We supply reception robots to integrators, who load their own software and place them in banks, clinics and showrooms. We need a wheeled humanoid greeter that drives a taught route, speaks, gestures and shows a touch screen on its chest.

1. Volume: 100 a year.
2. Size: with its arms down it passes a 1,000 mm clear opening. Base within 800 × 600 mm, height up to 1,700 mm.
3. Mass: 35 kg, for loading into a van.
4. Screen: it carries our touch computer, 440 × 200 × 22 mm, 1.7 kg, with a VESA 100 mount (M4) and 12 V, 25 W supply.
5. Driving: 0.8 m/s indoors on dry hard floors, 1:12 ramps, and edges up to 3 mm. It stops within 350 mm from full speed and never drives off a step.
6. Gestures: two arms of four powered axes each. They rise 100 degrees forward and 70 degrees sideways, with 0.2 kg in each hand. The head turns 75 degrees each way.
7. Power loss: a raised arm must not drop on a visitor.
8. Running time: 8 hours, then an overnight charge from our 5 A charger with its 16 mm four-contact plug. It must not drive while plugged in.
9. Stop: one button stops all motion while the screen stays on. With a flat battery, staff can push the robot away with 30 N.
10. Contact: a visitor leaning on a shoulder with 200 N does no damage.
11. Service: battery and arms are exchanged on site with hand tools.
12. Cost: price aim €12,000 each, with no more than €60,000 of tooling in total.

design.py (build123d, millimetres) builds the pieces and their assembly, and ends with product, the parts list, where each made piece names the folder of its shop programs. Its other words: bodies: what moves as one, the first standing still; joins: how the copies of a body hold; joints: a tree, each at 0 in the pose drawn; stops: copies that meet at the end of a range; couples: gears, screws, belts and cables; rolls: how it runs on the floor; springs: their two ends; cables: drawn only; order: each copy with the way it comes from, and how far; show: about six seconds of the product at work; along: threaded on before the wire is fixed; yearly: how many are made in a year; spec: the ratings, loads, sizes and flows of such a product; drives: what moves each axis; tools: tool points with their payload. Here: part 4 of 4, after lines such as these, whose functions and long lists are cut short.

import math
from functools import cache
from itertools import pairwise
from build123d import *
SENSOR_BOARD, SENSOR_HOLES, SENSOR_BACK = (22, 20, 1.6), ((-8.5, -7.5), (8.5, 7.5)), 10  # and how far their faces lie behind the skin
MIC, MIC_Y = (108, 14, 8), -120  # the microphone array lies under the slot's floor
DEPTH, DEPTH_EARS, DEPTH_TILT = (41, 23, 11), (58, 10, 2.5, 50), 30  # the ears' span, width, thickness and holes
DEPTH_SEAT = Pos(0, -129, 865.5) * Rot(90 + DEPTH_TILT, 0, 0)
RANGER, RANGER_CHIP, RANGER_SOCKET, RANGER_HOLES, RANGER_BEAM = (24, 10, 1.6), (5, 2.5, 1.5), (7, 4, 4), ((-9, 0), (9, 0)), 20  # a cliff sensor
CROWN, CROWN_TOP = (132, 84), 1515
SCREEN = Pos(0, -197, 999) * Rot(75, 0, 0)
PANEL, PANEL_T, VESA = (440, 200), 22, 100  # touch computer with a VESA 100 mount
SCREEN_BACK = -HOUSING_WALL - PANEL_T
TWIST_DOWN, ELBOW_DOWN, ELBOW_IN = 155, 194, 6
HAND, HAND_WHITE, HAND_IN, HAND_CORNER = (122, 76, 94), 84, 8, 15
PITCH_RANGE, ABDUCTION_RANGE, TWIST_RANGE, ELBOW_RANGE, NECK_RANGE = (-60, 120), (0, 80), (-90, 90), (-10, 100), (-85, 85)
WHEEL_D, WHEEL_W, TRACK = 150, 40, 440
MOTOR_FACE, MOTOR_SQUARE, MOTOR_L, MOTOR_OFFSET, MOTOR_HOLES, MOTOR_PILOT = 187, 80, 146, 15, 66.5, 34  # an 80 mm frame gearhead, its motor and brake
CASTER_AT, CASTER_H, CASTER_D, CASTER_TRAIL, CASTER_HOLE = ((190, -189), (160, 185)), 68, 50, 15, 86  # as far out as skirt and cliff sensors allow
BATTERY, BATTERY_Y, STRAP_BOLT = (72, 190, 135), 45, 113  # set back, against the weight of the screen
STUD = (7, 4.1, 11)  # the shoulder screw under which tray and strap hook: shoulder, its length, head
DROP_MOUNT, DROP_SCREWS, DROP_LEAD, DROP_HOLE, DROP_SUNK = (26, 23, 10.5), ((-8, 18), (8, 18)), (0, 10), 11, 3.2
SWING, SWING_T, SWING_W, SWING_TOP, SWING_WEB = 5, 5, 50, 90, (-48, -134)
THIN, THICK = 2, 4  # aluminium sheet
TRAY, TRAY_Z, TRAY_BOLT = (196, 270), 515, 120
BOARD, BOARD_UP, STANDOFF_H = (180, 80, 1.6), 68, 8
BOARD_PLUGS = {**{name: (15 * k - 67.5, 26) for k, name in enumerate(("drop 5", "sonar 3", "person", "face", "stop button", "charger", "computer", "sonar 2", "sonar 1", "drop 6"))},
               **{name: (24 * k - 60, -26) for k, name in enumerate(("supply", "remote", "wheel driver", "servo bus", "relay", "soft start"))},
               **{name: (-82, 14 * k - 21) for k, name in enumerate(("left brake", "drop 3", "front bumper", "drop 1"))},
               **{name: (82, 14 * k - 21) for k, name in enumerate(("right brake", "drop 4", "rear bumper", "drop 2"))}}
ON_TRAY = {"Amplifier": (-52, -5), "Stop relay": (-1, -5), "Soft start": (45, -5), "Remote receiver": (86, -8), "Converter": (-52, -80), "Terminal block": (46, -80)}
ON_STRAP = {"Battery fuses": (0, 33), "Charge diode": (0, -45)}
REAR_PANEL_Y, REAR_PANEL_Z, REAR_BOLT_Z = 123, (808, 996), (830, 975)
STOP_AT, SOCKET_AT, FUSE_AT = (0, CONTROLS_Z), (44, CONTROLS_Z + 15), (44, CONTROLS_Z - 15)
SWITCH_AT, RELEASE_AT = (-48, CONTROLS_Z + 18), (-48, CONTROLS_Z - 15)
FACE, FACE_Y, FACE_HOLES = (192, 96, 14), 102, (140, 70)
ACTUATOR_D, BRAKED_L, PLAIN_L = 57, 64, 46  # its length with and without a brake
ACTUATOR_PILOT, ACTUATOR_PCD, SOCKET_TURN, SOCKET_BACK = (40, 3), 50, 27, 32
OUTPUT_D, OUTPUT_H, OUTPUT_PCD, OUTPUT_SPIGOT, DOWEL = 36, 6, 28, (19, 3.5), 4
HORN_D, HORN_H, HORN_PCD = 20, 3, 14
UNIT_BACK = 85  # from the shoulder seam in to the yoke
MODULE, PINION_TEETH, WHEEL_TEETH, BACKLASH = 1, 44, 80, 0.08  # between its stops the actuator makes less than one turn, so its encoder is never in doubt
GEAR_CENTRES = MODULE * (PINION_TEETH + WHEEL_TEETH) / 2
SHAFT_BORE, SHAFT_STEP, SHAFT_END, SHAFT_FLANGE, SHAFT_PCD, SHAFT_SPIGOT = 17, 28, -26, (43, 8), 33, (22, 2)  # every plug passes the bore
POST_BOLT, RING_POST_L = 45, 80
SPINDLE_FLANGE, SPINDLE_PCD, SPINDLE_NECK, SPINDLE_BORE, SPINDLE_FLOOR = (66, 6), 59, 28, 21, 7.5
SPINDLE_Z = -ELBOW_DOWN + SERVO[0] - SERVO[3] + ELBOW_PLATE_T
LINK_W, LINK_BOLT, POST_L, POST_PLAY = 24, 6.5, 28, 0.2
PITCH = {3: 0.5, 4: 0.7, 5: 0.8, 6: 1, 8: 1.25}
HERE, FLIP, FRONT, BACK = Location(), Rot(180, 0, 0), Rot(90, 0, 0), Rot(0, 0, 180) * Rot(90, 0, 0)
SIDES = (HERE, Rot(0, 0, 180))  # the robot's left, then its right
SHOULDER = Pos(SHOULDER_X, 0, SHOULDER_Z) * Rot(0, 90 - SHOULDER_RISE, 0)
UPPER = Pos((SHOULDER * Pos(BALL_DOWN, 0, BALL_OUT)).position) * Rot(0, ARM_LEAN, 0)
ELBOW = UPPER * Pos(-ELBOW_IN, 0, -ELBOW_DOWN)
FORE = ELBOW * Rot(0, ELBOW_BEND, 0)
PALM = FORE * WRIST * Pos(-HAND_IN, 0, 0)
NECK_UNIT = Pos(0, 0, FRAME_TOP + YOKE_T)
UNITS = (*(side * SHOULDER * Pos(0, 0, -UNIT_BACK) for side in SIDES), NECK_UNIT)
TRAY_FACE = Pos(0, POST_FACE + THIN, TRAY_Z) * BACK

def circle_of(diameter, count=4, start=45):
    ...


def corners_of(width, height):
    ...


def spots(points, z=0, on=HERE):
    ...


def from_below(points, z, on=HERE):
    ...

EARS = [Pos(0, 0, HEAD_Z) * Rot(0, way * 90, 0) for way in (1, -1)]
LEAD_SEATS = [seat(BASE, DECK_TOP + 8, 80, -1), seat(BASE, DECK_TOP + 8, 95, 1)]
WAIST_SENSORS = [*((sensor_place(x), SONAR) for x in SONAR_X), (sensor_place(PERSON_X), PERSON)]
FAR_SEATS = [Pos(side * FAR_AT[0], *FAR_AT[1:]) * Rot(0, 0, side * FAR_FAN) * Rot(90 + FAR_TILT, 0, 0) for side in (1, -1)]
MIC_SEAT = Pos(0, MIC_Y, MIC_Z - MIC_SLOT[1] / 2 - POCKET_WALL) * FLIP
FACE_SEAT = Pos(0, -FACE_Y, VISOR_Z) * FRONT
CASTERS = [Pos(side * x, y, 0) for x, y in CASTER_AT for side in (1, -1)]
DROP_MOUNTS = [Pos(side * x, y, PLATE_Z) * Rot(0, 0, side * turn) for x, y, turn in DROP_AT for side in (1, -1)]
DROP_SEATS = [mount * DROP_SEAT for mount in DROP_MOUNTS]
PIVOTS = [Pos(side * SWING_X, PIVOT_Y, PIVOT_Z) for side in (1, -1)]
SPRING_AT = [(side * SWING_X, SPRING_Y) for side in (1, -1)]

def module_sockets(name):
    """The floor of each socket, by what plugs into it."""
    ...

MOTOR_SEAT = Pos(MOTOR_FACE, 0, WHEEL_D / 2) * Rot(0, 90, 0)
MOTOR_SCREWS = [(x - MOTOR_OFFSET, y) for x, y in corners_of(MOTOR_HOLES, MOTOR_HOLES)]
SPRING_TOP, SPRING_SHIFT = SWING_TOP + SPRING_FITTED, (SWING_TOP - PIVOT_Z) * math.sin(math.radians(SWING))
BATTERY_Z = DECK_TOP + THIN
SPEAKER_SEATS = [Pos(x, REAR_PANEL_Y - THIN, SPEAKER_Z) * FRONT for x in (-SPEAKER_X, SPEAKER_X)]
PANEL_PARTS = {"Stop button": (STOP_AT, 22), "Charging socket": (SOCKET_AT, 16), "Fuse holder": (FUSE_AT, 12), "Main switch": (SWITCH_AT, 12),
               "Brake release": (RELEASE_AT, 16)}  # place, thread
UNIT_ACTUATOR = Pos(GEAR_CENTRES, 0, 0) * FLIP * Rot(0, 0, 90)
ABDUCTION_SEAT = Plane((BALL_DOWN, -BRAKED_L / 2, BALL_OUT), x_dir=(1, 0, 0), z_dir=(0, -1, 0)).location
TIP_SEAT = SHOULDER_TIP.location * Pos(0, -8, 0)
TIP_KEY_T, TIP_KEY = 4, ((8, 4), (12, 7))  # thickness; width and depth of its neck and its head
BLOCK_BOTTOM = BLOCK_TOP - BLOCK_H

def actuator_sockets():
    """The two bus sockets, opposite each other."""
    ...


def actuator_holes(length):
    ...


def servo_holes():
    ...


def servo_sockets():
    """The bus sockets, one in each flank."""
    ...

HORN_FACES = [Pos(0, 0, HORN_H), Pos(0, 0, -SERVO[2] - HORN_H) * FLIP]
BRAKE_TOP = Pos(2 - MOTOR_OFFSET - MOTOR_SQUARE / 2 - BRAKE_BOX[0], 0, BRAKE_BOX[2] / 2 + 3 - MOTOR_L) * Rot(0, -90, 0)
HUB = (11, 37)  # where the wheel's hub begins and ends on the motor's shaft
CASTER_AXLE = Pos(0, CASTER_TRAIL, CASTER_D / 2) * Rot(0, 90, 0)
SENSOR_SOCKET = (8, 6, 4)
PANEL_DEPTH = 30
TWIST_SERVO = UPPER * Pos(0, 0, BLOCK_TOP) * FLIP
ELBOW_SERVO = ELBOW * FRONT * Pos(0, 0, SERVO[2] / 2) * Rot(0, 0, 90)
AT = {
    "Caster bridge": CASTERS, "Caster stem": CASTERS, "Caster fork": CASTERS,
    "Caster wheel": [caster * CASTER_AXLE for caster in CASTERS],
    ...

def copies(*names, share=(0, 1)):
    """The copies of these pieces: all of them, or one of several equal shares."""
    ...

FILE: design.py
def point(frame, x=0, y=0, z=0):
    return [round(v, 3) for v in (frame * Pos(x, y, z)).position]


def heading(frame, x=0, y=0, z=1):
    return [round(v, 6) for v in (frame * Pos(x, y, z)).position - frame.position]


def tapped(d, depth, places, male=False, pitch=None):
    return [{"male": male, "d": d, "pitch": pitch or PITCH[d], "from": point(place), "to": point(place, z=-depth)} for place in places]


WHITE, BLUE, GREY, BLACK = "white paint", "#14309b paint", "#4b4b4e paint", "black paint"
MADE = {
    ("ABS", WHITE): ("Base front", "Base back", "Hip shell", "Chest front", "Chest back", "Head front", "Head back", "Screen housing", "Upper arm cover A", "Upper arm cover B"),
    ("ABS", BLUE): ("Collar",),
    ("ABS", GREY): ("Belly plate",),
    ("acrylic", "#0a0a0c plastic"): ("Visor",),
    ("acrylic", BLUE): ("Crown",),
    ("PA12", WHITE): ("Neck", "Ear cap", *(f"Shoulder cover {k}" for k in "ABCD"), "Cuff", "Hand"),
    ("PA12", BLUE): ("Knee ring", "Ear ring", "Shoulder ring"),
    ("PA12", GREY): ("Waist",),
    ("PA12", BLACK): ("Sensor bezel", "Microphone pocket"),
    ("PA12", "grey plastic"): ("Left shell block", "Right shell block", "Armpit guard", "Drop sensor mount"),
    ("resin", WHITE): ("Forearm",),  # resin is kept for covers and trims, which carry no load and no insert
    ("resin", BLUE): ("Shoulder tip", "Elbow sleeve", "Cuff ring", "Hand trim"),
    ("mild steel S235", BLACK): ("Frame foot", "Front upright", "Rear upright", "Frame deck", "Frame bar"),
    ("aluminium 5052-H32", "aluminium"): ("Battery tray", "Battery strap", "Electronics tray", "Yoke", "Screen bracket", "Screen plate", "Rear panel", "Head bracket",
                                          "Face bracket", "Shoulder plate", "Arm cheek", "Elbow plate", "Forearm link", "Left motor bracket", "Right motor bracket", "Yoke gusset"),
    ("aluminium 5052-H32", BLACK): ("Chassis plate", "Caster bridge"),
    ("aluminium 6061-T6", "aluminium"): ("Bearing housing", "Bearing spacer", "Twist block", "Twist spindle", "Pivot block", "Spring cap"),
    ("aluminium 7075-T6", "aluminium"): ("Gear wheel", "Hollow shaft", "Neck shaft", "Idler stub"),
    ("steel C45", "steel"): ("Pinion",),
    ("spring steel", "steel"): ("Wheel spring",),
    ("stainless steel 304", "stainless steel"): ("Hand plate",),
    ("FR4", "green"): ("Control board",),
}
STANDARD = {
    "ISO4762 M3x6": ("Board screw", "Face screw"),
    "ISO4762 M3x8": ("Driver screw", "Shoulder cover screw", "Cover lug screw"), "ISO4762 M3x10": ("Elbow plate screw",),
    "ISO4762 M3x12": ("Ear screw", "Spindle screw", "Sleeve screw", "Waist screw", "Mount screw"), "ISO4762 M3x20": ("Twist servo screw",),
    "ISO4762 M4x6": ("Face bracket screw",), "ISO4762 M4x8": ("Neck screw",), "ISO4762 M4x10": ("Block screw", "Housing screw", "Screen screw"),
    "ISO4762 M4x12": ("Head screw", "Flange screw", "Ring screw", "Cheek screw", "Cheek horn screw"), "ISO4762 M4x16": ("Cuff screw",), "ISO4762 M4x20": ("Pinion screw",),
    "ISO4762 M5x10": ("Strap screw", "Bridge screw", "Yoke screw"), "ISO4762 M5x12": ("Motor screw",), "ISO4762 M6x10": ("Stop screw",),
    "ISO4762 M8x20": ("Frame bolt",), "ISO4762 M8x120": ("Spring bolt",),
    "ISO7380 M3x8": ("Base screw", "Head shell screw"), "ISO7380 M3x10": ("Hip screw", "Chest screw"), "ISO7380 M3x20": ("Hand screw",),
    "ISO7380 M4x8": ("Forearm screw",), "ISO7380 M4x12": ("Upper arm screw",),
    "ISO10642 M3x8": ("Elbow servo screw", "Link horn screw", "Idler screw"), "ISO10642 M3x10": ("Unit servo screw", "Abduction servo screw"), "ISO10642 M5x12": ("Pivot screw",),
    "TAPPING 2.2x6.5": ("Drop sensor screw",), "TAPPING 2.9x13": ("Guard screw",),
    "TAPPING 2.9x9.5": ("Module screw", "Speaker screw", "Screen housing screw", "Sensor screw", "Bezel screw", "Depth sensor screw"),
    "TAPPING 4.2x9.5": ("Tray screw", "Screen bracket screw", "Panel screw"),
    "ISO10511 M3": ("Module nut",), "ISO7040 M8": ("Frame nut", "Pivot nut", "Spring nut"), "ISO7040 M10": ("Caster nut",), "ISO2338 4x12": ("Dowel",),
    "INSERT M3x5": ("Knee insert", "Skirt insert", "Waist insert", "Ring insert", "Ear insert", "Head insert", "Wrist insert", "Shoulder cover insert"),
    "INSERT M4x6": ("Block insert",), "STANDOFF M3x8": ("Board standoff",), "STUD M3x12": ("Module stud",),
    "BEARING 6800": ("Idler outer ring", "Idler inner ring"), "BEARING 6805": ("Unit outer ring", "Unit inner ring", "Twist outer ring", "Twist inner ring"),
}
CASTER_UNIT = "swivel caster 50 mm, rubber tyre, M10 stem, 40 kg"
GEARMOTOR = "brushless geared motor 24 V 60 W 3000 rpm, 25:1, with Hall sensors and a spring-applied brake of 0.1 N m, 12 V 0.4 A, with a cable-worked hand release and its switch"
ACTUATOR = "brushless joint actuator 24 V 3.5 A peak, 36:1, 6 N m continuous, 17 N m peak, crossed-roller output bearing for 1500 N and 40 N m, absolute encoder, RS-485"
BRAKED_ACTUATOR = f"{ACTUATOR}, with a spring-applied brake of 9 N m"
BUS_SERVO = "bus servo actuator 24 V, 270:1, 2.1 N m continuous, limited to 4.1 N m at 1 A, absolute encoder, RS-485"


def bought(name, grams, finish="black plastic", **more):
    return {"bought": name, "grams": grams, "finish": finish, **more}


def servo_parts(case, horn):
    holes = tapped(3, 6, [p for face in HORN_FACES for p in spots(circle_of(HORN_PCD), on=face)]) + tapped(4, 6, HORN_FACES)
    return {case: bought(BUS_SERVO, 150, threads=tapped(3, 6, servo_holes())), horn: bought(BUS_SERVO, 15, "aluminium", threads=holes)}


def actuator_parts(case, horn, name, length, grams):
    return {case: bought(name, grams - 45, BLACK, threads=tapped(3, 7, actuator_holes(length))),
            horn: bought(name, 45, "aluminium", threads=tapped(4, 9, spots(circle_of(OUTPUT_PCD), OUTPUT_H)))}


def spacer_post(length):
    return bought(f"spacer post M4 x {length}, male and female", round(length / 10 + 0.3, 1), "aluminium", material="aluminium 6061-T6",
                  threads=tapped(4, 8, [HERE], True) + tapped(4, 9, [Pos(0, 0, length)]))


def panel_parts(piece, name, grams, finish):
    thread = PANEL_PARTS[piece][1]
    return {piece: bought(name, grams, finish, threads=tapped(thread, 12, [HERE], True, 1)),
            f"{piece} nut": bought(f"panel nut M{thread}x1", 3, "zinc steel", threads=tapped(thread, 4, [HERE], pitch=1))}


PIECES = {
    **{name: {"folder": name.lower().replace(" ", "_"), "material": material, "finish": finish} for (material, finish), names in MADE.items() for name in names},
    **{name: {"bought": standard, **({"finish": "stainless steel"} if "7380" in standard else {})} for standard, names in STANDARD.items() for name in names},
    "Caster stem": bought(CASTER_UNIT, 60, "zinc steel", threads=tapped(10, 16, [Pos(0, 0, CASTER_H + 16)], True, 1.5)),
    "Caster fork": bought(CASTER_UNIT, 80, "zinc steel"), "Caster wheel": bought(CASTER_UNIT, 45, "grey rubber"),
    "Battery": bought("lithium-ion battery pack 7S10P 25.2 V 26 Ah, with protection board and thermistor", 3800, "blue plastic"),
    "Battery fuses": bought("fuse box with a 50 A MIDI fuse and a 7.5 A blade fuse", 45),
    "Charge diode": bought("ideal-diode module 60 V 10 A, with a 7.5 A fuse", 20),
    "Strap stud": bought("shoulder screw DIN 923 M5 x 4", 4, "zinc steel", threads=tapped(5, 7, [Pos(0, 0, -STUD[1])], True)),
    "Wheel driver": bought("dual brushless motor driver 24 V 2 x 10 A, with a 12 V enable input, RS-485", 250, "aluminium"),
    "Drop sensor": bought("time-of-flight cliff sensor 5 V 20 mA, range 2 m, beam 20 degrees, pulse output", 1.5),
    "Pivot bush": bought("flanged polymer plain bearing 10 x 12 x 10", 0.7, "grey plastic", material="acetal"),
    "Pivot pin": bought("shoulder screw ISO 7379 10 x 50, M8", 45, "blackened steel", threads=tapped(8, 13, [Pos(0, 0, -SWING_W)], True)),
    "Gearmotor": bought(GEARMOTOR, 1850, BLACK, threads=tapped(5, 10, spots(MOTOR_SCREWS))),
    "Gearmotor shaft": bought(GEARMOTOR, 50, "steel", threads=tapped(4, 11, [Pos(0, 0, HUB[1] - 0.5)])),
    "Drive wheel": bought("rubber-tyred wheel 150 x 40, keyed 10 mm bore", 520, "black rubber"),
    **{name: bought("large washer ISO 7093 M4", 1, "zinc steel", material="mild steel S235") for name in ("Wheel washer", "Cuff washer", "Idler washer")},
    **{name: bought("large nylon washer DIN 9021 3.7 x 11 x 1", 0.1, "white plastic", material="PA6") for name in ("Hip washer", "Chest washer")},
    **{name: bought("cap screw ISO 4762 M4x10 with a locking patch to DIN 267-28", 1.6, "blackened steel", threads=tapped(4, 10, [HERE], True))
       for name in ("Wheel screw", "Idler end screw")},
    **{f"{end} bumper": bought("self-adhesive rubber safety edge 24 x 5, closing contact, with an 8.2 kohm end resistor", 140, "#3a3a3c rubber", material="rubber") for end in ("Front", "Rear")},
    "Elbow lip": bought("self-adhesive silicone lip strip 14 x 2.5, 40 Shore A", 12, "white plastic", material="silicone"),
    "Deck grommet": bought("rubber grommet strip for 2 mm sheet", 9, "black rubber", material="rubber"),
    "Battery pad": bought("self-adhesive foam pad 30 x 30 x 3", 0.3, "black rubber", material="foam"),
    **{f"{hand} toe trim": bought("self-adhesive PVC trim strip 7 x 1.5", 6, "#14309b plastic", material="PVC", flexible=True) for hand in ("Left", "Right")},
    "Ultrasonic sensor": bought("ultrasonic range sensor module 5 V 3 mA, 16 mm transducer on its driver board, pulse output", 4.5),
    "Person sensor": bought("infrared person sensor module 5 V 1 mA", 3),
    "Depth sensor": bought("USB time-of-flight depth sensor module 41 x 23 x 11, 70 x 60 degrees, 5 V 0.3 A", 16),
    "Amplifier": bought("stereo amplifier module 12 V 2 x 15 W", 60, "aluminium"),
    "Terminal block": bought("fused distribution block 60 A: two 10 A, one 5 A and one 20 A output, keyed 15 A bus plugs", 80, "grey plastic"),
    "Stop relay": bought("power relay 70 A, coil 12 V 0.2 A", 45), "Remote receiver": bought("radio receiver module 433 MHz 5 V 10 mA", 12),
    "Soft start": bought("MOSFET power switch module 60 V 80 A with soft start, inrush 5 A, 12 V enable input, sense leads on both sides", 45, "aluminium"),
    "Converter": bought("DC-DC converter 24 V to 12 V 10 A", 170, "aluminium"),
    **actuator_parts("Unit servo", "Unit servo horn", BRAKED_ACTUATOR, BRAKED_L, 450), **actuator_parts("Abduction servo", "Abduction horn", BRAKED_ACTUATOR, BRAKED_L, 450),
    **actuator_parts("Neck servo", "Neck servo horn", ACTUATOR, PLAIN_L, 360), **servo_parts("Twist servo", "Twist horn"), **servo_parts("Elbow servo", "Elbow horn"),
    "Key": bought("parallel key DIN 6885 6 x 4 x 16", 2.8, "steel", material="steel C45"),
    **{name: bought("circlip DIN 471 25 x 1.2", 1.9, "blackened steel", material="spring steel", flexible=True) for name in ("Gear circlip", "Twist circlip")},
    "Cable bush": bought("slit rubber cable bush 22 x 17", 0.8, "black rubber", material="rubber"),
    "Microphone array": bought("USB microphone array 5 V 0.1 A", 15),
    "Touch computer": bought("open-frame touch computer 18 inch, 12 V 25 W, VESA 100", 1700, "#101216 plastic",
                             threads=tapped(4, 8, from_below(corners_of(VESA, VESA), SCREEN_BACK))),
    **panel_parts("Stop button", "latching emergency stop button 22 mm, 2 NC 6 A", 55, "red plastic"),
    **panel_parts("Charging socket", "charging socket GX16, 4 shrouded contacts 7 A", 15, "chrome"),
    **panel_parts("Fuse holder", "panel fuse holder with 6.3 A fuse 6.3 x 32", 10, "black plastic"),
    **panel_parts("Main switch", "toggle switch 30 V 25 A", 18, "chrome"),
    **panel_parts("Brake release", "pull knob, turn to lock, with twin Bowden cables", 40, "yellow plastic"),
    "Speaker": bought("loudspeaker 66 mm 4 ohm 15 W", 130),
    "Face display": bought("LED matrix display 12 V 6 W, RS-485", 160, threads=tapped(3, 6, from_below(corners_of(*FACE_HOLES), 0))),
    "Forearm post": spacer_post(POST_L), "Ring post": spacer_post(RING_POST_L),
}

HANDS = ("left", "right")
SHAFT_PARTS = ("Dowel", "Cable bush", "Key", "Gear wheel", "Gear circlip", "Unit inner ring", "Bearing spacer")
SHAFTS, ACTUATORS, HORNS = copies("Hollow shaft", "Neck shaft"), copies("Unit servo", "Neck servo"), copies("Unit servo horn", "Neck servo horn")
BRACKETS = copies("Left motor bracket", "Right motor bracket")
SHOULDER_COVERS = copies("Shoulder cover A", "Shoulder cover B"), copies("Shoulder cover C", "Shoulder cover D")  # front and rear, of each side
ARM_LINKS = {
    "shoulder": ("Hollow shaft", "Shoulder plate", "Flange screw", "Armpit guard", "Guard screw", "Shoulder tip", "Shoulder cover insert", "Shoulder cover screw",
                 "Abduction servo", "Abduction servo screw", "Idler stub", "Idler screw", "Idler inner ring", "Idler washer", "Idler end screw"),
    "upper arm": ("Abduction horn", "Idler outer ring", "Arm cheek", "Cheek horn screw", "Cheek screw", "Twist block", "Twist outer ring", "Twist servo", "Twist servo screw",
                  "Upper arm cover A", "Upper arm cover B", "Upper arm screw", "Cover lug screw"),
    "elbow": ("Twist horn", "Twist inner ring", "Twist spindle", "Twist circlip", "Spindle screw", "Elbow plate", "Elbow plate screw", "Elbow servo",
              "Elbow servo screw", "Elbow sleeve", "Sleeve screw"),
    "forearm": ("Elbow horn", "Forearm link", "Link horn screw", "Forearm post", "Forearm", "Elbow lip", "Forearm screw", "Cuff ring", "Cuff", "Cuff washer", "Cuff screw",
                "Wrist insert", "Hand", "Hand trim", "Hand plate", "Hand screw"),
}
BODIES = {"body": ["Chassis plate-1"],
          "head": copies(*SHAFT_PARTS, share=(2, 3)) + copies("Neck shaft", "Head bracket", "Head screw", "Face bracket", "Face bracket screw", "Face display", "Face screw",
                                                              "Ear ring", "Ear cap", "Ear insert", "Ear screw", "Head insert", "Head front", "Head back", "Head shell screw",
                                                              "Visor", "Crown")}
JOINTS, COUPLES, DRIVES, SPRINGS, STOPS = [], [], [], [], []


def hinge(name, on, moves, frame, axis=(0, 0, 1), span=None, **more):
    JOINTS.append({"name": name, "type": "hinge", "on": on, "moves": moves, "at": point(frame), "axis": heading(frame, *axis), **({"range": list(span)} if span else {}), **more})


def drive(joint, by, rated, peak, speed, brake=False):
    """Rated torques are continuous ones; the spur stage passes 92%."""
    DRIVES.append({"joint": joint, "by": by, "rated": rated, "peak": peak, "speed": speed, "brake": brake})


for k, (joint, moves, way, span) in enumerate((("left pitch", "left shoulder", -1, PITCH_RANGE), ("right pitch", "right shoulder", 1, PITCH_RANGE), ("neck", "head", 1, NECK_RANGE))):
    BODIES[f"{joint} pinion"] = [HORNS[k], *copies("Pinion", "Pinion screw", share=(k, 3))]
    hinge(joint, "body", moves, UNITS[k] * Pos(0, 0, UNIT_BACK), (0, 0, way), span)
    hinge(f"{joint} pinion", "body", f"{joint} pinion", UNITS[k] * Pos(GEAR_CENTRES, 0, 0), (0, 0, way))
    COUPLES.append({"follows": f"{joint} pinion", "drive": joint, "ratio": -WHEEL_TEETH / PINION_TEETH, "between": [f"Pinion-{k + 1}", f"Gear wheel-{k + 1}"]})
    drive(joint, [ACTUATORS[k], HORNS[k]], 10, 28, 55 if joint == "neck" else 50, brake=joint != "neck")

for k, (hand, side) in enumerate(zip(HANDS, SIDES)):
    mine = lambda *names: copies(*names, share=(k, 2))
    BODIES.update({f"{hand} {link}": mine(*names) for link, names in ARM_LINKS.items()})
    BODIES[f"{hand} shoulder"] += copies(*SHAFT_PARTS, share=(k, 3)) + SHOULDER_COVERS[k]
    BODIES[f"{hand} swing"] = [BRACKETS[k], *mine("Gearmotor", "Motor screw", "Pivot pin", "Pivot nut")]
    BODIES[f"{hand} wheel"] = mine("Gearmotor shaft", "Drive wheel", "Wheel washer", "Wheel screw")
    hinge(f"{hand} abduction", f"{hand} shoulder", f"{hand} upper arm", side * UPPER, (0, -1, 0), ABDUCTION_RANGE)
    hinge(f"{hand} twist", f"{hand} upper arm", f"{hand} elbow", side * UPPER * Pos(0, 0, -TWIST_DOWN), (0, 0, 1 - 2 * k), TWIST_RANGE)
    # The hanging elbow bends toward the hip, and has its whole range once the twist has turned it forward or the arm is raised sideways.
    # In use its servo is held to 2 N m, or 22 to 47 N at the soft lip, and backs off when it lags by 2 degrees.
    hinge(f"{hand} elbow", f"{hand} elbow", f"{hand} forearm", side * ELBOW, (0, 1, 0), ELBOW_RANGE, after={f"{hand} twist": TWIST_RANGE[1]})
    hinge(f"{hand} swing", "body", f"{hand} swing", PIVOTS[k], (1, 0, 0), (-SWING, SWING))
    hinge(f"{hand} wheel", f"{hand} swing", f"{hand} wheel", side * Pos(TRACK / 2, 0, WHEEL_D / 2), (1 - 2 * k, 0, 0))
    SPRINGS.append({"copy": f"Wheel spring-{k + 1}", "from": [f"{hand} swing", [*SPRING_AT[k], SWING_TOP]], "to": ["body", [*SPRING_AT[k], SPRING_TOP]]})
    STOPS += [{"joint": f"{hand} swing", "at": at, "between": [BRACKETS[k], other]} for at, other in ((-SWING, "Chassis plate-1"), (SWING, f"Spring cap-{k + 1}"))]
    drive(f"{hand} abduction", mine("Abduction servo", "Abduction horn"), 6, 17, 60, brake=True)
    drive(f"{hand} twist", mine("Twist servo", "Twist horn"), 2, 4.1, 60)
    drive(f"{hand} elbow", mine("Elbow servo", "Elbow horn"), 2, 4.1, 69)
    drive(f"{hand} wheel", mine("Gearmotor", "Gearmotor shaft"), 4, 8, 720, brake=True)

CASTER_NAMES = [f"{end} {hand} caster" for end in ("front", "rear") for hand in HANDS]
for k, (name, caster) in enumerate(zip(CASTER_NAMES, CASTERS)):
    BODIES[name], BODIES[f"{name} wheel"] = [f"Caster fork-{k + 1}"], [f"Caster wheel-{k + 1}"]
    hinge(f"{name} swivel", "body", name, caster * Pos(0, 0, CASTER_H))
    hinge(f"{name} wheel", name, f"{name} wheel", caster * CASTER_AXLE)


def joined(how, *pairs):
    """Joins each copy of the first piece to the copy of the second that it sits on."""
    lists = [(copies(small), copies(large)) for small, large in pairs]
    return [[name, hosts[k * len(hosts) // len(names)], how] for names, hosts in lists for k, name in enumerate(names)]


# Screws in horns, flanges, gearheads and the chassis go in with thread-locking compound, which has no join here
JOINS = [
    *joined("weld", ("Front upright", "Frame foot"), ("Rear upright", "Frame foot"), ("Front upright", "Frame deck"), ("Rear upright", "Frame deck"), ("Yoke gusset", "Yoke")),
    *([name, f"Frame bar-{k + 1}", "weld"] for k, upright in enumerate(("Front upright", "Rear upright")) for name in copies(upright)),
    *joined("glue", *((name, "Base front") for name in ("Front bumper", "Left toe trim", "Right toe trim", "Left shell block", "Right shell block")),
            ("Rear bumper", "Base back"), ("Battery pad", "Battery strap"), ("Deck grommet", "Frame deck"),
            ("Elbow lip", "Forearm"), ("Microphone pocket", "Chest front"),
            ("Microphone array", "Microphone pocket"), ("Visor", "Head front"), ("Crown", "Head front"), ("Ear ring", "Head front"),
            ("Cuff ring", "Cuff"), ("Hand trim", "Hand"), ("Hand plate", "Hand")),
    *([name, f"{shell}-1", "glue"] for k, shell in enumerate(("Chest front", "Chest back")) for name in copies("Belly plate", "Collar", share=(k, 2))),
    *joined("press", ("Knee insert", "Knee ring"), ("Waist insert", "Waist"), ("Ear insert", "Ear cap"), ("Head insert", "Ear ring"), ("Wrist insert", "Cuff"),
            ("Board standoff", "Electronics tray"), ("Module stud", "Battery strap"), ("Pivot bush", "Pivot block"), ("Unit outer ring", "Bearing housing"),
            ("Twist outer ring", "Twist block"), ("Twist inner ring", "Twist spindle")),
    *([name, f"{block}-1", "press"] for k, block in enumerate(("Left shell block", "Right shell block")) for name in copies("Block insert", "Skirt insert", share=(k, 2))),
    *([name, f"Shoulder ring-{k % 2 + 1}", "press"] for k, name in enumerate(copies("Ring insert"))),
    *([name, front, "press"] for k, (front, _) in enumerate(SHOULDER_COVERS) for name in copies("Shoulder cover insert", share=(k, 2))),
    *([name, shaft, "press"] for k, shaft in enumerate(SHAFTS) for name in copies("Unit inner ring", "Dowel", share=(k, 3))),
    *([name, cheek, "press"] for name, cheek in zip(copies("Idler outer ring"), copies("Arm cheek")[1::2])),
    *([name, host, "press"] for name, host in zip(copies("Cable bush"), copies("Shoulder plate", "Head bracket"))),
]


# Order of assembly

def put(names, frame=HERE, way=(0, 0, 1), travel=100):
    return {"put": names, "from": heading(frame, *way), "travel": travel}


def carry(names, frame, *moves):
    return {"put": names, "path": [heading(frame, *move) for move in moves]}


def along(*names, share=(0, 1), travel=30):
    """Screws, nuts and inserts go in along their own axes; those that stand parallel share a step."""
    steps = {}
    for name in names:
        for copy in copies(name, share=share):
            steps.setdefault((name, *heading(AT[name][int(copy.rsplit("-", 1)[1]) - 1])), []).append(copy)
    return [put(group, way=key[1:], travel=travel) for key, group in steps.items()]


def group(name, first, *steps):
    return {"group": name, "steps": [{"put": first}, *steps]}


BELOW, FORWARD, REARWARD = (0, 0, -1), (0, -1, 0), (0, 1, 0)


def bearing(kind, number):
    return [f"{kind} outer ring-{number}", f"{kind} inner ring-{number}"]


def caster_steps(k):
    mine = lambda *names: copies(*names, share=(k, 4))
    return [group(f"caster {k + 1}", mine("Caster bridge"), put(mine("Caster stem", "Caster fork", "Caster wheel"), way=BELOW), *along("Caster nut", share=(k, 4))),
            put([f"@caster {k + 1}"]), *along("Bridge screw", share=(k, 4))]


def wheel_steps(k):
    mine, screws, frame = lambda *names: copies(*names, share=(k, 2)), lambda *names, **more: along(*names, share=(k, 2), **more), SIDES[k] * MOTOR_SEAT
    return [group(f"pivot {k + 1}", mine("Pivot block"), *screws("Pivot bush")), put([f"@pivot {k + 1}"]), *screws("Pivot screw", travel=15),
            group(f"wheel drive {k + 1}", [BRACKETS[k]], put(mine("Gearmotor", "Gearmotor shaft"), frame, BELOW, 120), *screws("Motor screw"),
                  put(mine("Drive wheel"), frame), *screws("Wheel washer", "Wheel screw", travel=50)),
            carry([f"@wheel drive {k + 1}"], SIDES[k], (0, 0, 150), (300, 0, 0)), *screws("Pivot pin", travel=80), *screws("Pivot nut"),
            *screws("Wheel spring", "Spring cap", "Spring bolt", travel=140), *screws("Spring nut", travel=20)]


def unit_steps(k):
    """Shaft, bearings and housing are pressed together under the bench press, and only then screwed to the yoke."""
    mine, screws = lambda *names: copies(*names, share=(k, 3)), lambda *names, **more: along(*names, share=(k, 3), **more)
    frame, out = UNITS[k], (0, 250, 0) if k == 2 else (250, 0, 0)
    return [group(f"cartridge {k + 1}", [SHAFTS[k]], *screws("Dowel"), put(bearing("Unit", 2 * k + 2), frame, BELOW, 130), put(mine("Bearing spacer"), frame, BELOW, 130),
                  put(mine("Bearing housing"), frame, BELOW, 130), put(bearing("Unit", 2 * k + 1), frame, BELOW, 40)),
            put([f"@cartridge {k + 1}"], frame), *screws("Housing screw", travel=190), *screws("Stop screw"), put([ACTUATORS[k], HORNS[k]], frame),
            *screws("Unit servo screw"), put(mine("Pinion"), frame, BELOW, 40), *screws("Pinion screw"),
            carry(mine("Key"), frame, (-8, 0, 0), (0, 0, -30), out), carry(mine("Gear wheel"), frame, (0, 0, -28), out), carry(mine("Gear circlip"), frame, (0, 0, -12), out)]


def drop_sensor_steps(k):
    mount, seat = copies("Drop sensor mount", share=(k, 4)), DROP_SEATS[k]
    return [group(f"drop sensor {k + 1}", mount, put([f"Drop sensor-{k + 1}"], seat, travel=30), *along("Drop sensor screw", share=(k, 6))),
            put([f"@drop sensor {k + 1}"], way=BELOW, travel=20), *along("Mount screw", share=(k, 4), travel=20)]


def arm_steps(k):
    """The arm is built on the bench and screwed to its shaft from outside; the shoulder cover closes over these screws."""
    mine, screws, hand = lambda *names: copies(*names, share=(k, 2)), lambda *names, **more: along(*names, share=(k, 2), **more), HANDS[k]
    shoulder, upper, fore, palm = (SIDES[k] * frame for frame in (SHOULDER, UPPER, FORE, PALM))
    cheeks, links, trims, (front, rear) = mine("Arm cheek"), mine("Forearm link"), mine("Hand trim"), SHOULDER_COVERS[k]
    return [
        group(f"{hand} twist", mine("Twist block"), *(put(bearing("Twist", 2 * k + n), upper, travel=40) for n in (1, 2)), put(mine("Twist spindle"), upper, BELOW, 50),
              put(mine("Twist circlip"), upper, travel=30), put(mine("Twist servo", "Twist horn"), upper), *screws("Spindle screw", "Twist servo screw", travel=50),
              put(cheeks[:1], upper, FORWARD), *along("Cheek screw", share=(2 * k, 4))),
        group(f"{hand} idler cheek", cheeks[1:], put(bearing("Idler", k + 1), upper, REARWARD, 20)),
        group(f"{hand} elbow", mine("Elbow plate"), put(mine("Elbow servo", "Elbow horn"), upper, BELOW), *screws("Elbow servo screw")),
        group(f"{hand} forearm", mine("Forearm"), {"put": mine("Elbow lip"), "in_place": "wound"}),
        group(f"{hand} cuff", mine("Cuff"), put(mine("Cuff ring"), fore), *screws("Wrist insert")),
        group(f"{hand} hand", mine("Hand"), put(trims[:1], palm, (1, 0, 0)), put(trims[1:], palm, (-1, 0, 0)), *screws("Hand plate")),
        group(f"{hand} shoulder cover", [front], *screws("Shoulder cover insert")),
        group(f"{hand} arm", mine("Shoulder plate"), put(mine("Armpit guard"), shoulder, BELOW), *screws("Guard screw"),
              put(mine("Abduction servo", "Abduction horn"), shoulder, REARWARD), *screws("Abduction servo screw", "Idler stub", "Idler screw"),
              put([f"@{hand} twist"], upper, FORWARD), *screws("Cheek horn screw"), put([f"@{hand} idler cheek"], upper, REARWARD), *along("Cheek screw", share=(2 * k + 1, 4)),
              *screws("Idler washer", "Idler end screw"), put(mine("Upper arm cover A"), upper, FORWARD), put(mine("Upper arm cover B"), upper, REARWARD),
              *screws("Upper arm screw", "Cover lug screw", travel=50),
              put([f"@{hand} elbow"], upper, BELOW), *screws("Elbow plate screw", travel=60), put(mine("Elbow sleeve"), upper, BELOW), *screws("Sleeve screw", travel=100),
              *(carry([link], fore * side, (0, 0.8, 0), (0, 0, -100)) for link, side in zip(links, SIDES)), *screws("Link horn screw", "Forearm post", travel=50),
              put([f"@{hand} forearm"], fore, BELOW, 140), *screws("Forearm screw"),
              put([f"@{hand} cuff"], fore, BELOW), *screws("Cuff washer", "Cuff screw", travel=150), put([f"@{hand} hand"], palm, BELOW), *screws("Hand screw", travel=40)),
        put([f"@{hand} arm"], shoulder), *screws("Flange screw", travel=110), put([f"Cable bush-{k + 1}"], shoulder, travel=100),
        carry([f"@{hand} shoulder cover"], HERE, (0, -64, 0), (250 - 500 * k, 0, 0)),
        carry(mine("Shoulder tip"), shoulder * TIP_SEAT, ((1 - 2 * k) * TIP_KEY_T / 2, 0, 0), (0, 0, 100)), put([rear], way=REARWARD), *screws("Shoulder cover screw", travel=100)]


ORDER = [
    {"put": ["Chassis plate-1"]}, *(step for k in range(len(CASTERS)) for step in caster_steps(k)),
    *(step for k in range(len(DROP_MOUNTS)) for step in drop_sensor_steps(k)), put(copies("Wheel driver")), *along("Driver screw", "Strap stud"),
    group("frame", copies("Frame foot"), put(copies("Front upright", "Rear upright")), put(["Frame deck-1"], travel=450), put(copies("Frame bar"))),
    put(["@frame"], travel=200), {"put": ["Deck grommet-1"], "in_place": "wound"}, *along("Frame bolt"), *along("Frame nut", travel=20), *wheel_steps(0), *wheel_steps(1),
    group("base front", ["Base front-1"], {"put": ["Front bumper-1"], "in_place": "wound"},
          put(["Left toe trim-1"], way=(0.4, -0.5, 0.77)), put(["Right toe trim-1"], way=(-0.4, -0.5, 0.77)),
          carry(["Left shell block-1"], HERE, (-30, 0, 0), (0, 0, -80)), carry(["Right shell block-1"], HERE, (30, 0, 0), (0, 0, -80)), *along("Block insert", "Skirt insert")),
    carry(["@base front"], HERE, (0, 0, 30), (0, -450, 0)), *along("Block screw", travel=20),
    group("knee ring", ["Knee ring-1"], *along("Knee insert")), carry(["@knee ring"], HERE, (0, 22, 0), (0, 0, 40), (0, -22, 0), (0, 0, 850)),
    group("strap", ["Battery strap-1"], put(copies("Module stud"), way=BELOW, travel=150), put(copies("Battery pad"), way=BELOW, travel=150), put(copies(*ON_STRAP)),
          *along("Module nut")),
    group("battery", ["Battery tray-1"], put(["Battery-1"]), put(["@strap"], travel=160)), put(["@battery"], way=REARWARD, travel=400),
    carry(copies("Strap screw"), HERE, (0, 0, 150), (0, 400, 0)),
    group("base back", ["Base back-1"], {"put": ["Rear bumper-1"], "in_place": "wound"}), put(["@base back"], way=REARWARD, travel=300), *along("Base screw"),
    group("bezel", ["Sensor bezel-1"], *(put([name], place, BELOW, 30) for name, (place, _) in zip(copies("Ultrasonic sensor", "Person sensor"), WAIST_SENSORS)),
          *along("Sensor screw")),
    group("waist", ["Waist-1"], *along("Waist insert"), carry(["@bezel"], HERE, (0, 45, 0), (0, 0, -80)), *along("Bezel screw")),
    put(["@waist"], travel=500), *along("Waist screw", travel=80),
    group("tray", ["Electronics tray-1"], put(copies("Board standoff"), TRAY_FACE, BELOW, 20), put(["Control board-1"], TRAY_FACE), *along("Board screw"),
          put(copies(*ON_TRAY), TRAY_FACE), *along("Module screw", travel=40)),
    put(["@tray"], TRAY_FACE), *along("Tray screw", travel=60),
    put(["Hip shell-1"], way=FORWARD, travel=170), put(["Hip shell-2"], way=REARWARD, travel=170), *along("Hip washer", "Hip screw"),
    *(group(f"{hand} ring", [f"Shoulder ring-{k + 1}"], *along("Ring insert", share=(k, 4)), *along("Ring insert", share=(k + 2, 4))) for k, hand in enumerate(HANDS)),
    group("yoke", ["Yoke-1"], *(put([name], way=way) for name, way in zip(copies("Yoke gusset"), (FORWARD, REARWARD, REARWARD, FORWARD))),
          *unit_steps(0), *unit_steps(1), *unit_steps(2), *along("Ring post"),
          *(put([f"@{hand} ring"], UNITS[k], travel=150) for k, hand in enumerate(HANDS)), *along("Ring screw")),
    put(["@yoke"], travel=150), *along("Yoke screw", travel=80), put(["Screen bracket-1"], way=FORWARD), *along("Screen bracket screw", travel=140),
    group("pocket", ["Microphone pocket-1"], put(["Microphone array-1"], MIC_SEAT, travel=30), put(["Depth sensor-1"], DEPTH_SEAT, BELOW, 40), *along("Depth sensor screw"),
          *(put([name], place, BELOW, 30) for name, place in zip(copies("Drop sensor", share=(2, 3)), FAR_SEATS)), *along("Drop sensor screw", share=(2, 3))),
    group("chest front", ["Chest front-1"], *(put([name], way=REARWARD, travel=150) for name in ("Belly plate-1", "@pocket")), put(["Collar-1"])),
    put(["@chest front"], way=FORWARD, travel=220), *along("Chest washer", "Chest screw", share=(0, 2)),
    group("screen", ["Screen plate-1"], put(["Touch computer-1"], SCREEN), put(["Screen housing-1"], SCREEN), *along("Screen housing screw")),
    put(["@screen"], SCREEN), *along("Screen screw"), *arm_steps(0), *arm_steps(1),
    group("rear panel", ["Rear panel-1"], put(copies(*PANEL_PARTS), way=REARWARD, travel=50),
          put([f"{name} nut-1" for name in PANEL_PARTS], way=FORWARD), put(copies("Speaker"), way=FORWARD), *along("Speaker screw")),
    put(["@rear panel"], way=REARWARD), *along("Panel screw"),
    put(["Neck-1"], travel=160), *along("Neck screw", travel=160), put(["Head bracket-1"]), *along("Head screw"), put(["Cable bush-3"], travel=15),
    group("face", ["Face bracket-1"], put(["Face display-1"], FACE_SEAT), *along("Face screw")), put(["@face"]), *along("Face bracket screw"),
    *(step for k, ear in enumerate(EARS) for step in (
        group(f"ear ring {k + 1}", [f"Ear ring-{k + 1}"], *along("Head insert", share=(k, 2))), group(f"ear cap {k + 1}", [f"Ear cap-{k + 1}"], *along("Ear insert", share=(k, 2))),
        put([f"@ear ring {k + 1}"], ear), put([f"@ear cap {k + 1}"], ear), *along("Ear screw", share=(k, 2)))),
    group("head front", ["Head front-1"], put(["Visor-1"], way=REARWARD, travel=170), put(["Crown-1"])),
    put(["@head front"], way=FORWARD, travel=220), put(["Head back-1"], way=REARWARD, travel=180), *along("Head shell screw"),
    group("chest back", ["Chest back-1"], put(["Belly plate-2"], way=FORWARD, travel=150), put(["Collar-2"])),
    put(["@chest back"], way=REARWARD, travel=180), *along("Chest washer", "Chest screw", share=(1, 2)),
]

# Cables

def cable(d, colour, *legs, bend=3.4):
    """Each leg is a body and the corners that it carries, or None and corners that lie free; the cable rounds each corner by so many diameters."""
    bodies, corners = zip(*((body, Vector(corner)) for body, *run in legs for corner in run))
    ways = [(b - a).normalized() for a, b in pairwise(corners)]
    stations = [(bodies[0], corners[0], ways[0])]
    for body, corner, before, after in zip(bodies[1:], corners[1:], ways, ways[1:]):
        reach = bend * d * math.tan(math.radians(before.get_angle(after)) / 2)
        stations += [(body, corner - before * reach, before), (body, corner + after * reach, after)] if reach > 0.5 else [(body, corner, after)]
    stations.append((bodies[-1], corners[-1], ways[-1]))
    return {"d": d, "finish": f"{colour} rubber", "through": [[body, [round(v, 2) for v in at], [round(v, 4) for v in way]] for body, at, way in stations if body]}


def fixed(d, colour, *corners):
    return cable(d, colour, ("body", *corners))


def out_of(socket, lead):
    """From a socket's floor straight out."""
    return [point(socket), point(socket, z=lead)]


def socket_of(module, name, copy=0):
    if module == "board":
        return TRAY_FACE * Pos(0, BOARD_UP, STANDOFF_H - THIN + BOARD[2]) * Pos(*BOARD_PLUGS[name])
    return AT[module][copy] * module_sockets(module)[name]


def on_tray(module, name, lane):
    """From a plug of the board or a module's socket out to a lane above the tray."""
    socket = socket_of(module, name)
    return out_of(socket, TRAY_FACE.position.Y + lane - socket.position.Y)


def across_tray(d, colour, lane, start, end):
    return fixed(d, colour, *on_tray(*start, lane), *on_tray(*end, lane)[::-1])


OVER_TRAY, UNDER_TRAY = TRAY_Z + TRAY[1] / 2 + 15, TRAY_Z - TRAY[1] / 2 - 8


def round_tray(start, x, y, z=OVER_TRAY):
    """On along the lane, and round the tray's upper or lower edge into the frame."""
    return [*start, (x, start[1][1], z), (x, y, z)]


def beside_tray(start, x, y, low):
    """On along the lane, round the tray's side, and down outside the frame."""
    _, lane, z = start[1]
    return [*start, (x, lane, z), (x, y, z), (x, y, low)]


def up_to(socket, z):
    return out_of(socket, z - socket.position.Z)


def battery_pole(x, y):
    return Pos(24 * x, BATTERY_Y + 50 * y, BATTERY_Z + BATTERY[2] - 6)


def into_panel(at, y, z=0):
    return [(at[0], y, at[1] + z), (at[0], REAR_PANEL_Y - PANEL_DEPTH, at[1] + z)]


def into_computer(x):
    return out_of(SCREEN * Pos(x, 0, SCREEN_BACK + 5) * FLIP, 140)[::-1]


def to_driver(start, lane, pole):
    """Down behind the frame, and forward outside it."""
    return [*start, (start[1][0], start[1][1] - 8, UNDER_TRAY), (lane, 84, 300), (lane, -abs(lane) + 8, 215), *up_to(socket_of("Wheel driver", pole), 120)[::-1]]


def servo_plug(frame, socket, lead):
    return out_of(frame * socket * Pos(0, 0, -3), lead)


def past_yoke(unit, k, lead, *by):
    """From a shoulder actuator's socket, and in past the edge of the yoke's leg, below its gusset."""
    start = [*servo_plug(unit * UNIT_ACTUATOR, actuator_sockets()[k], lead), *(point(unit, x, y, SOCKET_BACK) for x, y in by)]
    return [*start, point(Pos(start[-1]), *heading(unit, z=-SOCKET_BACK - 50))]


COIL_D, COIL_TURNS, COIL_Z = 60, 1.5, (BLOCK_BOTTOM - 8, SPINDLE_Z + SPINDLE_FLANGE[1] + 3)


def arm_cables(k):
    """The servo bus runs through the hollow shaft and on from servo to servo, with a loop at the abduction.
    At the twist it lies in a loose coil, tied only at its ends, which opens to 72 and closes to 51 across over the range."""
    hand, side, unit = HANDS[k], SIDES[k], UNITS[k]
    upper, abduction, steps = lambda *corner: point(side * UPPER, *corner), side * SHOULDER * ABDUCTION_SEAT, round(12 * COIL_TURNS)
    feed = round_tray(on_tray("Terminal block", f"{hand} arm", 36), -8 - 14 * k, 0, UNDER_TRAY)
    coil = [upper(*circle_of(COIL_D, 12, 180)[-n % 12], COIL_Z[0] + (COIL_Z[1] - COIL_Z[0]) * n / steps) for n in range(1, steps + 1)]
    return [
        fixed(5, "black", *feed, (feed[-1][0], 0, 930), *past_yoke(unit, 1, 25)[::-1]),
        cable(4.5, "black", ("body", *past_yoke(unit, 0, 26, (78, -54)), point(unit, z=-50), point(unit, z=SHAFT_END + 10)),
              (f"{hand} shoulder", *servo_plug(abduction, actuator_sockets()[1], 49)[::-1])),
        cable(3.5, "black", (f"{hand} shoulder", *servo_plug(abduction, actuator_sockets()[0], 16)), (None, upper(25, 26, -34), upper(-4, 31, -48)),
              (f"{hand} upper arm", upper(-4, 31, -78), *servo_plug(side * TWIST_SERVO, servo_sockets()[0], 17)[::-1])),
        cable(3.5, "black", (f"{hand} upper arm", *servo_plug(side * TWIST_SERVO, servo_sockets()[1], 16), upper(-24, -29, -84), upper(-34, -12, -104), upper(-32, -2, -126), *coil[:7]),
              (None, *coil[7:10]),
              (f"{hand} elbow", *coil[10:], upper(32, -22, -136), upper(36, -21, -158), *servo_plug(side * ELBOW_SERVO, servo_sockets()[0], 26)[::-1]))]


def sensor_cable(plug, x, place, size):
    """Over the tray and under the deck, and up into the sensor's socket."""
    start, socket = on_tray("board", plug, 26), place * Pos(0, -SENSOR_BOARD[1] / 2, -size[1] - SENSOR_BOARD[2] - SENSOR_SOCKET[2] / 2) * FRONT
    lead = out_of(socket, socket.position.Z - OVER_TRAY)
    return fixed(2, "grey", *round_tray(start, x, -25, OVER_TRAY + 7), (0.55 * lead[0][0], -78, OVER_TRAY), *lead[::-1])


def ranger_lead(seat, lead):
    return out_of(seat * Pos(0, 0, -RANGER[2] - RANGER_SOCKET[2]) * FLIP, lead)


def far_cable(k):
    """Up the frame to a far cliff sensor, under the screen's bracket."""
    start, lead, way, z = on_tray("board", f"drop {k + 5}", 20), ranger_lead(FAR_SEATS[k], 16), 1 - 2 * k, OVER_TRAY + 14
    return fixed(2, "grey", *round_tray(start, 46 * way, 78, z), (28 * way, 60, z), (28 * way, -46, z), (28 * way, -46, 850), (32 * way, -90, 874), *lead[::-1])


def floor_cables(k):
    """One side's corner cliff sensors, one bumper, and the wheel drive: its motor, its brake and its release, each with a bow for the swing."""
    hand, way = HANDS[k], 1 - 2 * k
    down = lambda plug, y: beside_tray(on_tray("board", plug, 26), 112 * way, y, 290)
    rise = lambda n: [point(DROP_MOUNTS[n], *DROP_LEAD, 26), *ranger_lead(DROP_SEATS[n], 5.5)[::-1]]
    bumper = [(112, -150, 190), (62, -205, 110)] if k == 0 else [(-112, 110, 190), (-25, 205, 110)]
    brake = lambda y, lead: out_of(SIDES[k] * MOTOR_SEAT * BRAKE_TOP * Pos(0, way * y, 0), lead)[::-1]
    lane = (-38, -30 + 12 * k)
    return [fixed(2, "grey", *down(f"drop {k + 1}", 20), (124 * way, -135, 190), (240 * way, -150, 100), *rise(k)),
            fixed(2, "grey", *down(f"drop {k + 3}", 70), (205 * way, 130, 100), *rise(k + 2)),
            fixed(2, "grey", *down(("front bumper", "rear bumper")[k], 45), *bumper, *out_of(LEAD_SEATS[k] * FLIP, 20)[::-1]),
            cable(6, "black", ("body", *up_to(socket_of("Wheel driver", f"{hand} motor"), 100), (105 * way, -110, 168)),
                  (f"{hand} swing", *out_of(SIDES[k] * MOTOR_LEAD, 40)[::-1])),
            cable(3, "grey", ("body", *beside_tray(on_tray("board", f"{hand} brake", 20), 118 * way, 32, 270)), (f"{hand} swing", *brake(7, 45))),
            cable(5, "black", ("body", *into_panel((RELEASE_AT[0] + 6 * k - 3, RELEASE_AT[1]), lane[1])[::-1], (*lane, 800), (*lane, 560), (46 * way, -24, 330)),
                  (f"{hand} swing", *brake(-6, 70)), bend=10)]


MOTOR_LEAD = MOTOR_SEAT * Pos(2 - MOTOR_OFFSET - MOTOR_SQUARE / 2, 0, -100) * Rot(0, -90, 0)
RISER = 35  # where the single wires of the rear panel climb the frame

# Rails. Battery: 25.2 V. Its plus lead ends after 0.2 m in the fuse box on its strap, with 50 A for the drives and 7.5 A for the logic.
# Charging: 5 A from the socket through the 6.3 A panel fuse and the fused diode on the strap, so that the socket is dead without a charger.
# Logic: main switch and converter, 12 V, 7 A, for the touch computer (2.1 A, with microphones and depth sensor), amplifier (3 A), face (0.5 A) and control board,
# which feeds both wheel brakes (0.4 A each), makes 5 V for sonars, person and cliff sensors and the receiver, and reads both bumpers.
# Drives: the 70 A stop relay and the 80 A soft start, in series, pass 25.2 V on 6 mm2 to the distribution block, 40 A with every axis at its peak torque:
#   wheel driver, 20 A fuse, 2.5 mm2: 2 x 7.6 A. Each wheel motor has one cable for phases and Hall sensors, and one from the board for its brake and release switch.
#   each arm, 10 A fuse, 15 A plugs: pitch and abduction 3.5 A and 0.2 A for the brake each, twist and elbow 1 A each; 9.4 A on 1 mm2, then 5.7 A on 0.75 and 2 A on 0.5.
#   neck, 5 A fuse, 0.5 mm2: 3.5 A.
# Each servo has its driver, encoder and brake output inside, on a four-core bus (25.2 V and RS-485) from the control board. There is no fan.
# Stop: one contact of the button feeds the relay's coil and the wheel driver's enable, the other the soft start's enable and the wheel brakes. Either cuts all drives;
# so does the main switch, which feeds both, and so does the board, by a MOSFET in each return, at a bumper or a cliff sensor.
# The relay closes without load, and the soft start then charges the drives with 5 A. The board reads the voltage behind each, and won't start if one has stuck.
# The charger's plug bridges two spare contacts of its socket; this, or a brake released by the knob, holds all three MOSFETs off, whatever the program does.
# Without power, springs close the brakes: the shoulders' hold a raised arm, and the wheels' hold the robot on 1 in 6. With 0.1 s of delay they stop it
# from 0.8 m/s in 273 mm, from 0.3 in 57 and from 0.1 in 13. With the knob pulled it rolls at a push of about 20 N, also with a flat battery.
# Speeds: the wheels ramp at 1 m/s2. The board allows over 0.3 m/s only with the arms down and while both far cliff sensors see floor, 390 mm or more ahead of the casters.
# The corner cliff sensors lead the front casters by 80 mm and the rear ones by 50, and by more at a slant. The depth sensor sees the floor from 0.38 m ahead of the bumper.
# Backward, turning on the spot, over floor that the depth sensor hasn't yet seen and within 0.5 m of an obstacle, the limit is 0.1 m/s: 0.2 J at a bumper.
# A cable of several cores is drawn as one, and its plugs and its ties to the uprights are left out
CABLES = [
    fixed(5, "red", *up_to(battery_pole(1, -1), 216), *up_to(socket_of("Battery fuses", "in"), 216)[::-1]),
    fixed(5, "red", *beside_tray(on_tray("Stop relay", "in", 54), -104, 10, 340), *up_to(socket_of("Battery fuses", "drives"), 235)[::-1]),
    across_tray(5, "red", 47, ("Stop relay", "out"), ("Soft start", "in")),
    across_tray(5, "red", 39, ("Soft start", "out"), ("Terminal block", "plus")),
    fixed(5, "black", *on_tray("Terminal block", "minus", 37), (-60, 103, UNDER_TRAY - 20), *up_to(battery_pole(-1, 1), 260)[::-1]),
    fixed(3, "red", *up_to(socket_of("Battery fuses", "logic"), 270), (RISER, 26, 340), (RISER, 26, 885), *into_panel(SWITCH_AT, 30, 2)),
    fixed(3, "red", *round_tray(on_tray("Converter", "plus", 38), RISER, 38, UNDER_TRAY), (RISER, 38, 880), *into_panel(SWITCH_AT, 40, -2)),
    across_tray(3, "black", 38, ("Converter", "minus"), ("Terminal block", "converter")),
    fixed(3, "red", *into_panel(SOCKET_AT, 72, -3)[::-1], *into_panel(FUSE_AT, 72, 2)),
    fixed(3, "red", *up_to(socket_of("Charge diode", "socket"), 270), (RISER, 14, 340), (RISER, 14, 900), *into_panel(FUSE_AT, 45, -2)),
    fixed(3, "red", *up_to(socket_of("Charge diode", "battery"), 205), *up_to(battery_pole(1, 1), 205)[::-1]),
    fixed(3, "black", *up_to(battery_pole(-1, -1), 290), (RISER, -12, 360), (RISER, -12, 960), *into_panel(SOCKET_AT, 20, 3)),
    fixed(2, "grey", *round_tray(on_tray("board", "charger", 26), -8, 44), (-8, 44, 800), (20, 44, 900), *into_panel((SOCKET_AT[0] - 4, SOCKET_AT[1]), 58)),
    fixed(3, "red", *to_driver(on_tray("Terminal block", "wheels plus", 30), -101, "plus")),
    fixed(3, "black", *to_driver(on_tray("Terminal block", "wheels minus", 30), -93, "minus")),
    fixed(3, "grey", on_tray("board", "wheel driver", 44)[0], *to_driver([on_tray("board", "wheel driver", 44)[1], point(TRAY_FACE, -8, -100, 44)], 95, "bus")),
    across_tray(3, "grey", 45, ("Converter", "board"), ("board", "supply")),
    across_tray(3, "grey", 38, ("Converter", "amplifier"), ("Amplifier", "supply")),
    across_tray(3, "grey", 35, ("board", "servo bus"), ("Terminal block", "bus")),
    across_tray(3, "grey", 38, ("board", "relay"), ("Stop relay", "coil")),
    across_tray(3, "grey", 31, ("board", "soft start"), ("Soft start", "control")),
    across_tray(3, "grey", 27, ("board", "remote"), ("Remote receiver", "signal")),
    fixed(4, "grey", *round_tray(on_tray("Converter", "computer", 50), 23, -38), (23, -38, 850), *into_computer(22)),
    fixed(3, "grey", *round_tray(on_tray("board", "computer", 26), -15, -38), (-15, -38, 850), *into_computer(-12)),
    fixed(3, "grey", *round_tray(on_tray("Amplifier", "audio", 33), 8, -38), (8, -38, 850), *into_computer(10)),
    fixed(3, "black", *out_of(MIC_SEAT * Pos(-24, -MIC[1] / 2, MIC[2] / 2) * FRONT, 70), *into_computer(-24)),
    fixed(3, "black", *out_of(DEPTH_SEAT * Pos(0, 0, 3 - DEPTH[2]) * FLIP, 16), (0, -84, 868), (0, -46, 868), *into_computer(0)),
    *(fixed(4, "grey", *round_tray(on_tray("Amplifier", f"{hand} speaker", lane), seat_at.position.X, 48), *out_of(seat_at * Pos(0, 0, 30), 43)[::-1])
      for hand, lane, seat_at in zip(HANDS, (34, 39), SPEAKER_SEATS[::-1])),
    fixed(3, "yellow", *round_tray(on_tray("board", "stop button", 26), 0, 52), *into_panel(STOP_AT, 52)),
    *(sensor_cable(plug, x, *sensor) for plug, x, sensor in zip(("sonar 1", "sonar 2", "sonar 3", "person"), (-53, -27, 53, 30), WAIST_SENSORS)), far_cable(0), far_cable(1),
    fixed(3.5, "black", *round_tray(on_tray("Terminal block", "neck", 32), -35, 14, UNDER_TRAY), (-35, 14, 980), (108, 4, 1090), (108, 4, 1156), (104, 34, 1156),
          *servo_plug(NECK_UNIT * UNIT_ACTUATOR, actuator_sockets()[1], 27)[::-1]),
    cable(3.5, "grey", ("body", *round_tray(on_tray("board", "face", 26), 15, -15), (15, -15, 960), (0, 0, 1040)),
          ("head", *out_of(FACE_SEAT * Pos(0, 0, 4) * FLIP, FACE_Y + 4)[::-1])),
    *arm_cables(0), *arm_cables(1), *floor_cables(0), *floor_cables(1),
]

product = {
    "name": "Humanoid reception robot",
    "yearly": 100,
    "pieces": PIECES,
    "bodies": BODIES,
    "joins": JOINS,
    "joints": JOINTS,
    "couples": COUPLES,
    "drives": DRIVES,
    "springs": SPRINGS,
    "stops": STOPS,
    "tools": [{"on": f"Hand-{k + 1}", "at": point(side * PALM, z=-HAND[2] / 2), "payload_kg": 0.2} for k, side in enumerate(SIDES)],
    "rolls": {"along": [0, -1, 0], "wheels": [["left wheel", "Drive wheel-1"], ["right wheel", "Drive wheel-2"],
                                              *([f"{name} wheel", copy] for name, copy in zip(CASTER_NAMES, copies("Caster wheel")))]},
    "cables": CABLES,
    "order": ORDER,
    "show": [
        {"move": {"roll": 400}, "seconds": 1.2},
        {"move": {"neck": -30, "right pitch": 70, "right abduction": 20, "right twist": 90, "right elbow": 85, "left abduction": 10}, "seconds": 1.5},
        {"move": {"right twist": 55}, "seconds": 0.6},
        {"move": {"right twist": 90}, "seconds": 0.6},
        {"move": {"neck": 50, "right pitch": 15, "right abduction": 8, "right elbow": 60, "left pitch": 35, "left abduction": 60, "left twist": 80, "left elbow": 45},
         "seconds": 1.5},
        {"move": {"roll": 700, "neck": 0, **{f"{hand} {axis}": 0 for hand in HANDS for axis in ("pitch", "abduction", "twist", "elbow")}}, "seconds": 1.5},
    ],
    "spec": {"grams": 35000, "size": [None, None, CROWN_TOP], "volts": 25.2, "run_hours": 8},
}
